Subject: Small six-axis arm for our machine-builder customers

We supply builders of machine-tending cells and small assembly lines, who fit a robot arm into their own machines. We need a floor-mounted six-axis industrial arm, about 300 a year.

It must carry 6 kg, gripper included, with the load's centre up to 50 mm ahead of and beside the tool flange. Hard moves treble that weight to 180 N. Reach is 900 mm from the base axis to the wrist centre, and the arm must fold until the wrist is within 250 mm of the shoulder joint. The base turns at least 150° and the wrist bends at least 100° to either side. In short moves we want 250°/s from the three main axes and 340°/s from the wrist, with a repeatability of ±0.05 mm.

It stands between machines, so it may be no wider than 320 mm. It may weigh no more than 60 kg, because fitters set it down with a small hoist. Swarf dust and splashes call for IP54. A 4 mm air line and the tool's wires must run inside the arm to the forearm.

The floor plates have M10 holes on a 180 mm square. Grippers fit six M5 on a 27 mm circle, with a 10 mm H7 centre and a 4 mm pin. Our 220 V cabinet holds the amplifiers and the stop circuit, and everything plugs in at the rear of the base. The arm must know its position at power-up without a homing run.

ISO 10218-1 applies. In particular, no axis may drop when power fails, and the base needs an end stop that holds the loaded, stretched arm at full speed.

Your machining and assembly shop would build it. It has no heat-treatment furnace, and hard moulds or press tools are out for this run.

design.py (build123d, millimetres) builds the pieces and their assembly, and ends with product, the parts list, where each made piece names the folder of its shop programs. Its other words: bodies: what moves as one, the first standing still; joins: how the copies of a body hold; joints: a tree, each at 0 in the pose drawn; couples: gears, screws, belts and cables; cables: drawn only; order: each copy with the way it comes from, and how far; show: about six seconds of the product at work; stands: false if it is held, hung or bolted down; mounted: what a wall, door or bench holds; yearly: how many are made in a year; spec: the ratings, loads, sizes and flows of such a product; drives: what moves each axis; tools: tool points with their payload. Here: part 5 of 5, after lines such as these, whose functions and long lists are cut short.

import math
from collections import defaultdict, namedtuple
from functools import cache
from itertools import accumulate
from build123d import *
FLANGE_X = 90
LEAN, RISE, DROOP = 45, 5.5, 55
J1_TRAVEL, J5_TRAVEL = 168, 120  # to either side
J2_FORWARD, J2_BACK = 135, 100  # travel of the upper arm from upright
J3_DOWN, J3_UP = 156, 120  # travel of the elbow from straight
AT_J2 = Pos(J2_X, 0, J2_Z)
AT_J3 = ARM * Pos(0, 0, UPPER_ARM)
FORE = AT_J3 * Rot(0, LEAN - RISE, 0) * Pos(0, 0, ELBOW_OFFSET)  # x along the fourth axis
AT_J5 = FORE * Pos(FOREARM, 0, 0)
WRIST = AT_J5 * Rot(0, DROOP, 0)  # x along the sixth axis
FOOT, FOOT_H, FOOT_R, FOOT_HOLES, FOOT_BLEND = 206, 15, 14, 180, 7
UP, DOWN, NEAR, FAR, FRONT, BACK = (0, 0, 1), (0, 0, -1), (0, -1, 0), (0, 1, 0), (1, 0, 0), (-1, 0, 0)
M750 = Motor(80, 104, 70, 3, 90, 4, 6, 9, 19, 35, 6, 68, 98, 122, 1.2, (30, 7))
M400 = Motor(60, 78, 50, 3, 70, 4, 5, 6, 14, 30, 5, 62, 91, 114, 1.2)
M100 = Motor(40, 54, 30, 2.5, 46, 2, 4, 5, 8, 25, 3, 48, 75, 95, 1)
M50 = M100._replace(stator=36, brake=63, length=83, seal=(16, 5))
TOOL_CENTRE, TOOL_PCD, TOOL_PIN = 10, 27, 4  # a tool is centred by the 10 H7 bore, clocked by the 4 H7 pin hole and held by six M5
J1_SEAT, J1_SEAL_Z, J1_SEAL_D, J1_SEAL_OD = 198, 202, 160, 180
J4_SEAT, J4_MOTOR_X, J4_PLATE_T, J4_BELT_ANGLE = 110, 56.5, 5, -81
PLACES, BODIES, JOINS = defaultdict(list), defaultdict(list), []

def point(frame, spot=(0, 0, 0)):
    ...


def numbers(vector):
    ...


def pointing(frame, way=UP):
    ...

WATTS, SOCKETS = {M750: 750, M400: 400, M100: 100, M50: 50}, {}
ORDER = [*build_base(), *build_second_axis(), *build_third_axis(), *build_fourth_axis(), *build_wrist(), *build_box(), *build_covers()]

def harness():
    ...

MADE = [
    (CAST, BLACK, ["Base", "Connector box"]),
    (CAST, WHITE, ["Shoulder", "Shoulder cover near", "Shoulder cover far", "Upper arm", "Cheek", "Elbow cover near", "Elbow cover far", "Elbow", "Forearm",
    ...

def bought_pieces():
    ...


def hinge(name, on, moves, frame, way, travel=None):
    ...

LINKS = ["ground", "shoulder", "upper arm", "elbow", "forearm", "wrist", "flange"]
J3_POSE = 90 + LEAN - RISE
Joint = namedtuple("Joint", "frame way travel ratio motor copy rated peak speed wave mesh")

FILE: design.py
AXES = [
    Joint(Pos(0, 0, J1_SEAT), UP, [-J1_TRAVEL, J1_TRAVEL], -80, M750, 1, 118, 304, 360, "reducer input", "reducer output"),
    Joint(AT_J2, FAR, [LEAN - J2_BACK, LEAN + J2_FORWARD], 101, M750, 2, 178, 433, 285, "wave generator", "circular spline"),
    Joint(AT_J3, FAR, [-J3_UP - J3_POSE, J3_DOWN - J3_POSE], -80, M400, 1, 73, 178, 360, "wave generator", "flexspline"),
    Joint(FORE * Pos(J4_SEAT, 0, 0), FRONT, [-185, 185], -80, M100, 1, 18, 43, 380, "reducer input", "reducer output"),
    Joint(AT_J5, FAR, [-J5_TRAVEL - DROOP, J5_TRAVEL - DROOP], -100, M100, 2, 16, 35, 390, "wave generator", "flexspline"),
    Joint(WRIST * Pos(FLANGE_X - 10, 0, 0), FRONT, [-350, 350], -50, M50, 1, 5.4, 18, 615, "wave generator", "reducer output"),
]
JOINTS, COUPLES, DRIVES = [], [], []
for n, (joint, link, following) in enumerate(zip(AXES, LINKS, LINKS[1:]), 1):
    servo, belted = f"Motor {WATTS[joint.motor]} W", f"j{n} input" in BODIES
    JOINTS += [hinge(f"j{n}", link, following, joint.frame, joint.way, joint.travel),
               hinge(f"j{n} rotor", link, f"j{n} rotor", Pos(point(PLACES[f"{servo} rotor"][joint.copy - 1])), pointing(joint.frame, joint.way))]
    COUPLES.append({"follows": f"j{n} input" if belted else f"j{n} rotor", "drive": f"j{n}", "ratio": joint.ratio, "unit": True,
                    "between": [f"J{n} {joint.wave}-1", f"J{n} {joint.mesh}-1"]})
    if belted:
        JOINTS.append(hinge(f"j{n} input", link, f"j{n} input", joint.frame, joint.way))
        COUPLES.append({"follows": f"j{n} rotor", "drive": f"j{n} input", "between": [f"J{n} motor pulley-1", f"J{n} pulley-1"], "belt": f"J{n} belt-1"})
    DRIVES.append({"joint": f"j{n}", "by": [f"{servo} stator-{joint.copy}", f"{servo} rotor-{joint.copy}"], "rated": joint.rated, "peak": joint.peak,
                   "speed": joint.speed, "brake": True})

product = {
    "name": "Six-axis industrial arm, 6 kg, 900 mm",
    "yearly": 300,
    "pieces": {name: {"folder": name.lower().replace(" ", "_"), "material": material, "finish": finish}
               for material, finish, names in MADE for name in names} | bought_pieces(),
    "bodies": dict(BODIES),
    # Glue is retaining compound on the round seats, and sealant or adhesive under groove lid, buffers, ledge gaskets and the fourth cable bush.
    # Cap screws are class 12.9, and the stop post's countersunk screws 10.9; in the castings they are tightened as class 8.8. All but the earth screws have sealing thread locker.
    # Bare metal joint faces get liquid gasket. The small ball bearings are the sealed type.
    # The castings go out to be heat treated to T6 before milling, which no step lists
    "joins": JOINS,
    # The controller limits every range. Just beyond it the first axis meets its stop post, and the second, third and fifth their rubber buffers.
    "joints": JOINTS,
    "couples": COUPLES,
    # Rated torques hold to 3000 rpm at the motor. The top speeds are reached briefly, at 4800 to 5700 rpm, in the motors' intermittent range.
    "drives": DRIVES,
    "tools": [{"on": "J6 reducer output-1", "at": numbers(point(WRIST, (FLANGE_X, 0, 0))), "payload_kg": 6}],
    # The cabinet holds the six servo amplifiers and the two-channel stop circuit, which takes their torque away and drops the brakes.
    # Each amplifier is limited so that its motor stays within the reducer's peak torque: J1 8.5 A, J2 9.9, J3 6.3, J4 2.6, J5 2.0 and J6 3.3.
    # Power socket, 24 poles: 220 V three-phase from each amplifier (18 poles),
    # and 24 V, 2.5 A from the brake relays, for two axes a pair of poles. Each motor and its brake: one thin-wall ETFE cable from these pins
    # (4 x 0.5 + 2 x 0.25 mm2 for J1 to J3, 4 x 0.34 + 2 x 0.14 mm2 for J4 to J6).
    # Signal socket, 17 pins: 5 V, 1 A for the encoders, a data pair from each to its amplifier's input, and the shields. Each encoder: one shielded
    # cable with 5 V, data and the backup rail, which joins it at the socket: 3.6 V, 1 mA from the cell, through the backup board's diode and fuse.
    # The sixth motor's two cables end at a twin socket in the forearm; from there it has leads of its own, with a plug at each end.
    # Tool: 24 V, 2 A and six signals from the tool socket on the box to that on the forearm, and one 4 mm air tube.
    # Earth: 2.5 mm2 from the power socket to the box and on to the base, which has a thread for a second lead from the site;
    # one core of each motor cable goes to the motor's frame, which is screwed to its link.
    "cables": harness(),
    # The harness is threaded joint by joint as the arm is built; plugs and bushes are listed with their drives
    # It runs inside the first and the fourth belt, and is changed together with these at the overhaul.
    "order": ORDER,
    "show": [{"move": {"j1": -60, "j2": 70, "j3": -15, "j5": -5, "j6": -180}, "seconds": 1.3},
             {"move": {"j2": 92, "j3": -22, "j5": -20}, "seconds": 0.6},
             {"move": {"j2": 50, "j3": -45, "j5": 30}, "seconds": 0.7},
             {"move": {"j1": 10, "j4": 90, "j5": -10, "j6": 0}, "seconds": 0.9},
             {"move": {"j1": 70, "j2": 88, "j3": -30, "j4": 0, "j5": -8, "j6": 180}, "seconds": 1.3},
             {"move": {f"j{n}": 0 for n in range(1, 7)}, "seconds": 1.3}],
    "stands": False,
    "mounted": ["Base-1"],
    "spec": {"grams": 52000,
             "loads": [{"on": "J6 reducer output-1", "newtons": 180, "way": list(DOWN)}],  # the payload at three times its weight
             "volts": 220, "mates": [["J6 reducer output-1", f"PCD {TOOL_PCD}"], ["Base-1", f"holes {FOOT_HOLES}"]]},
}
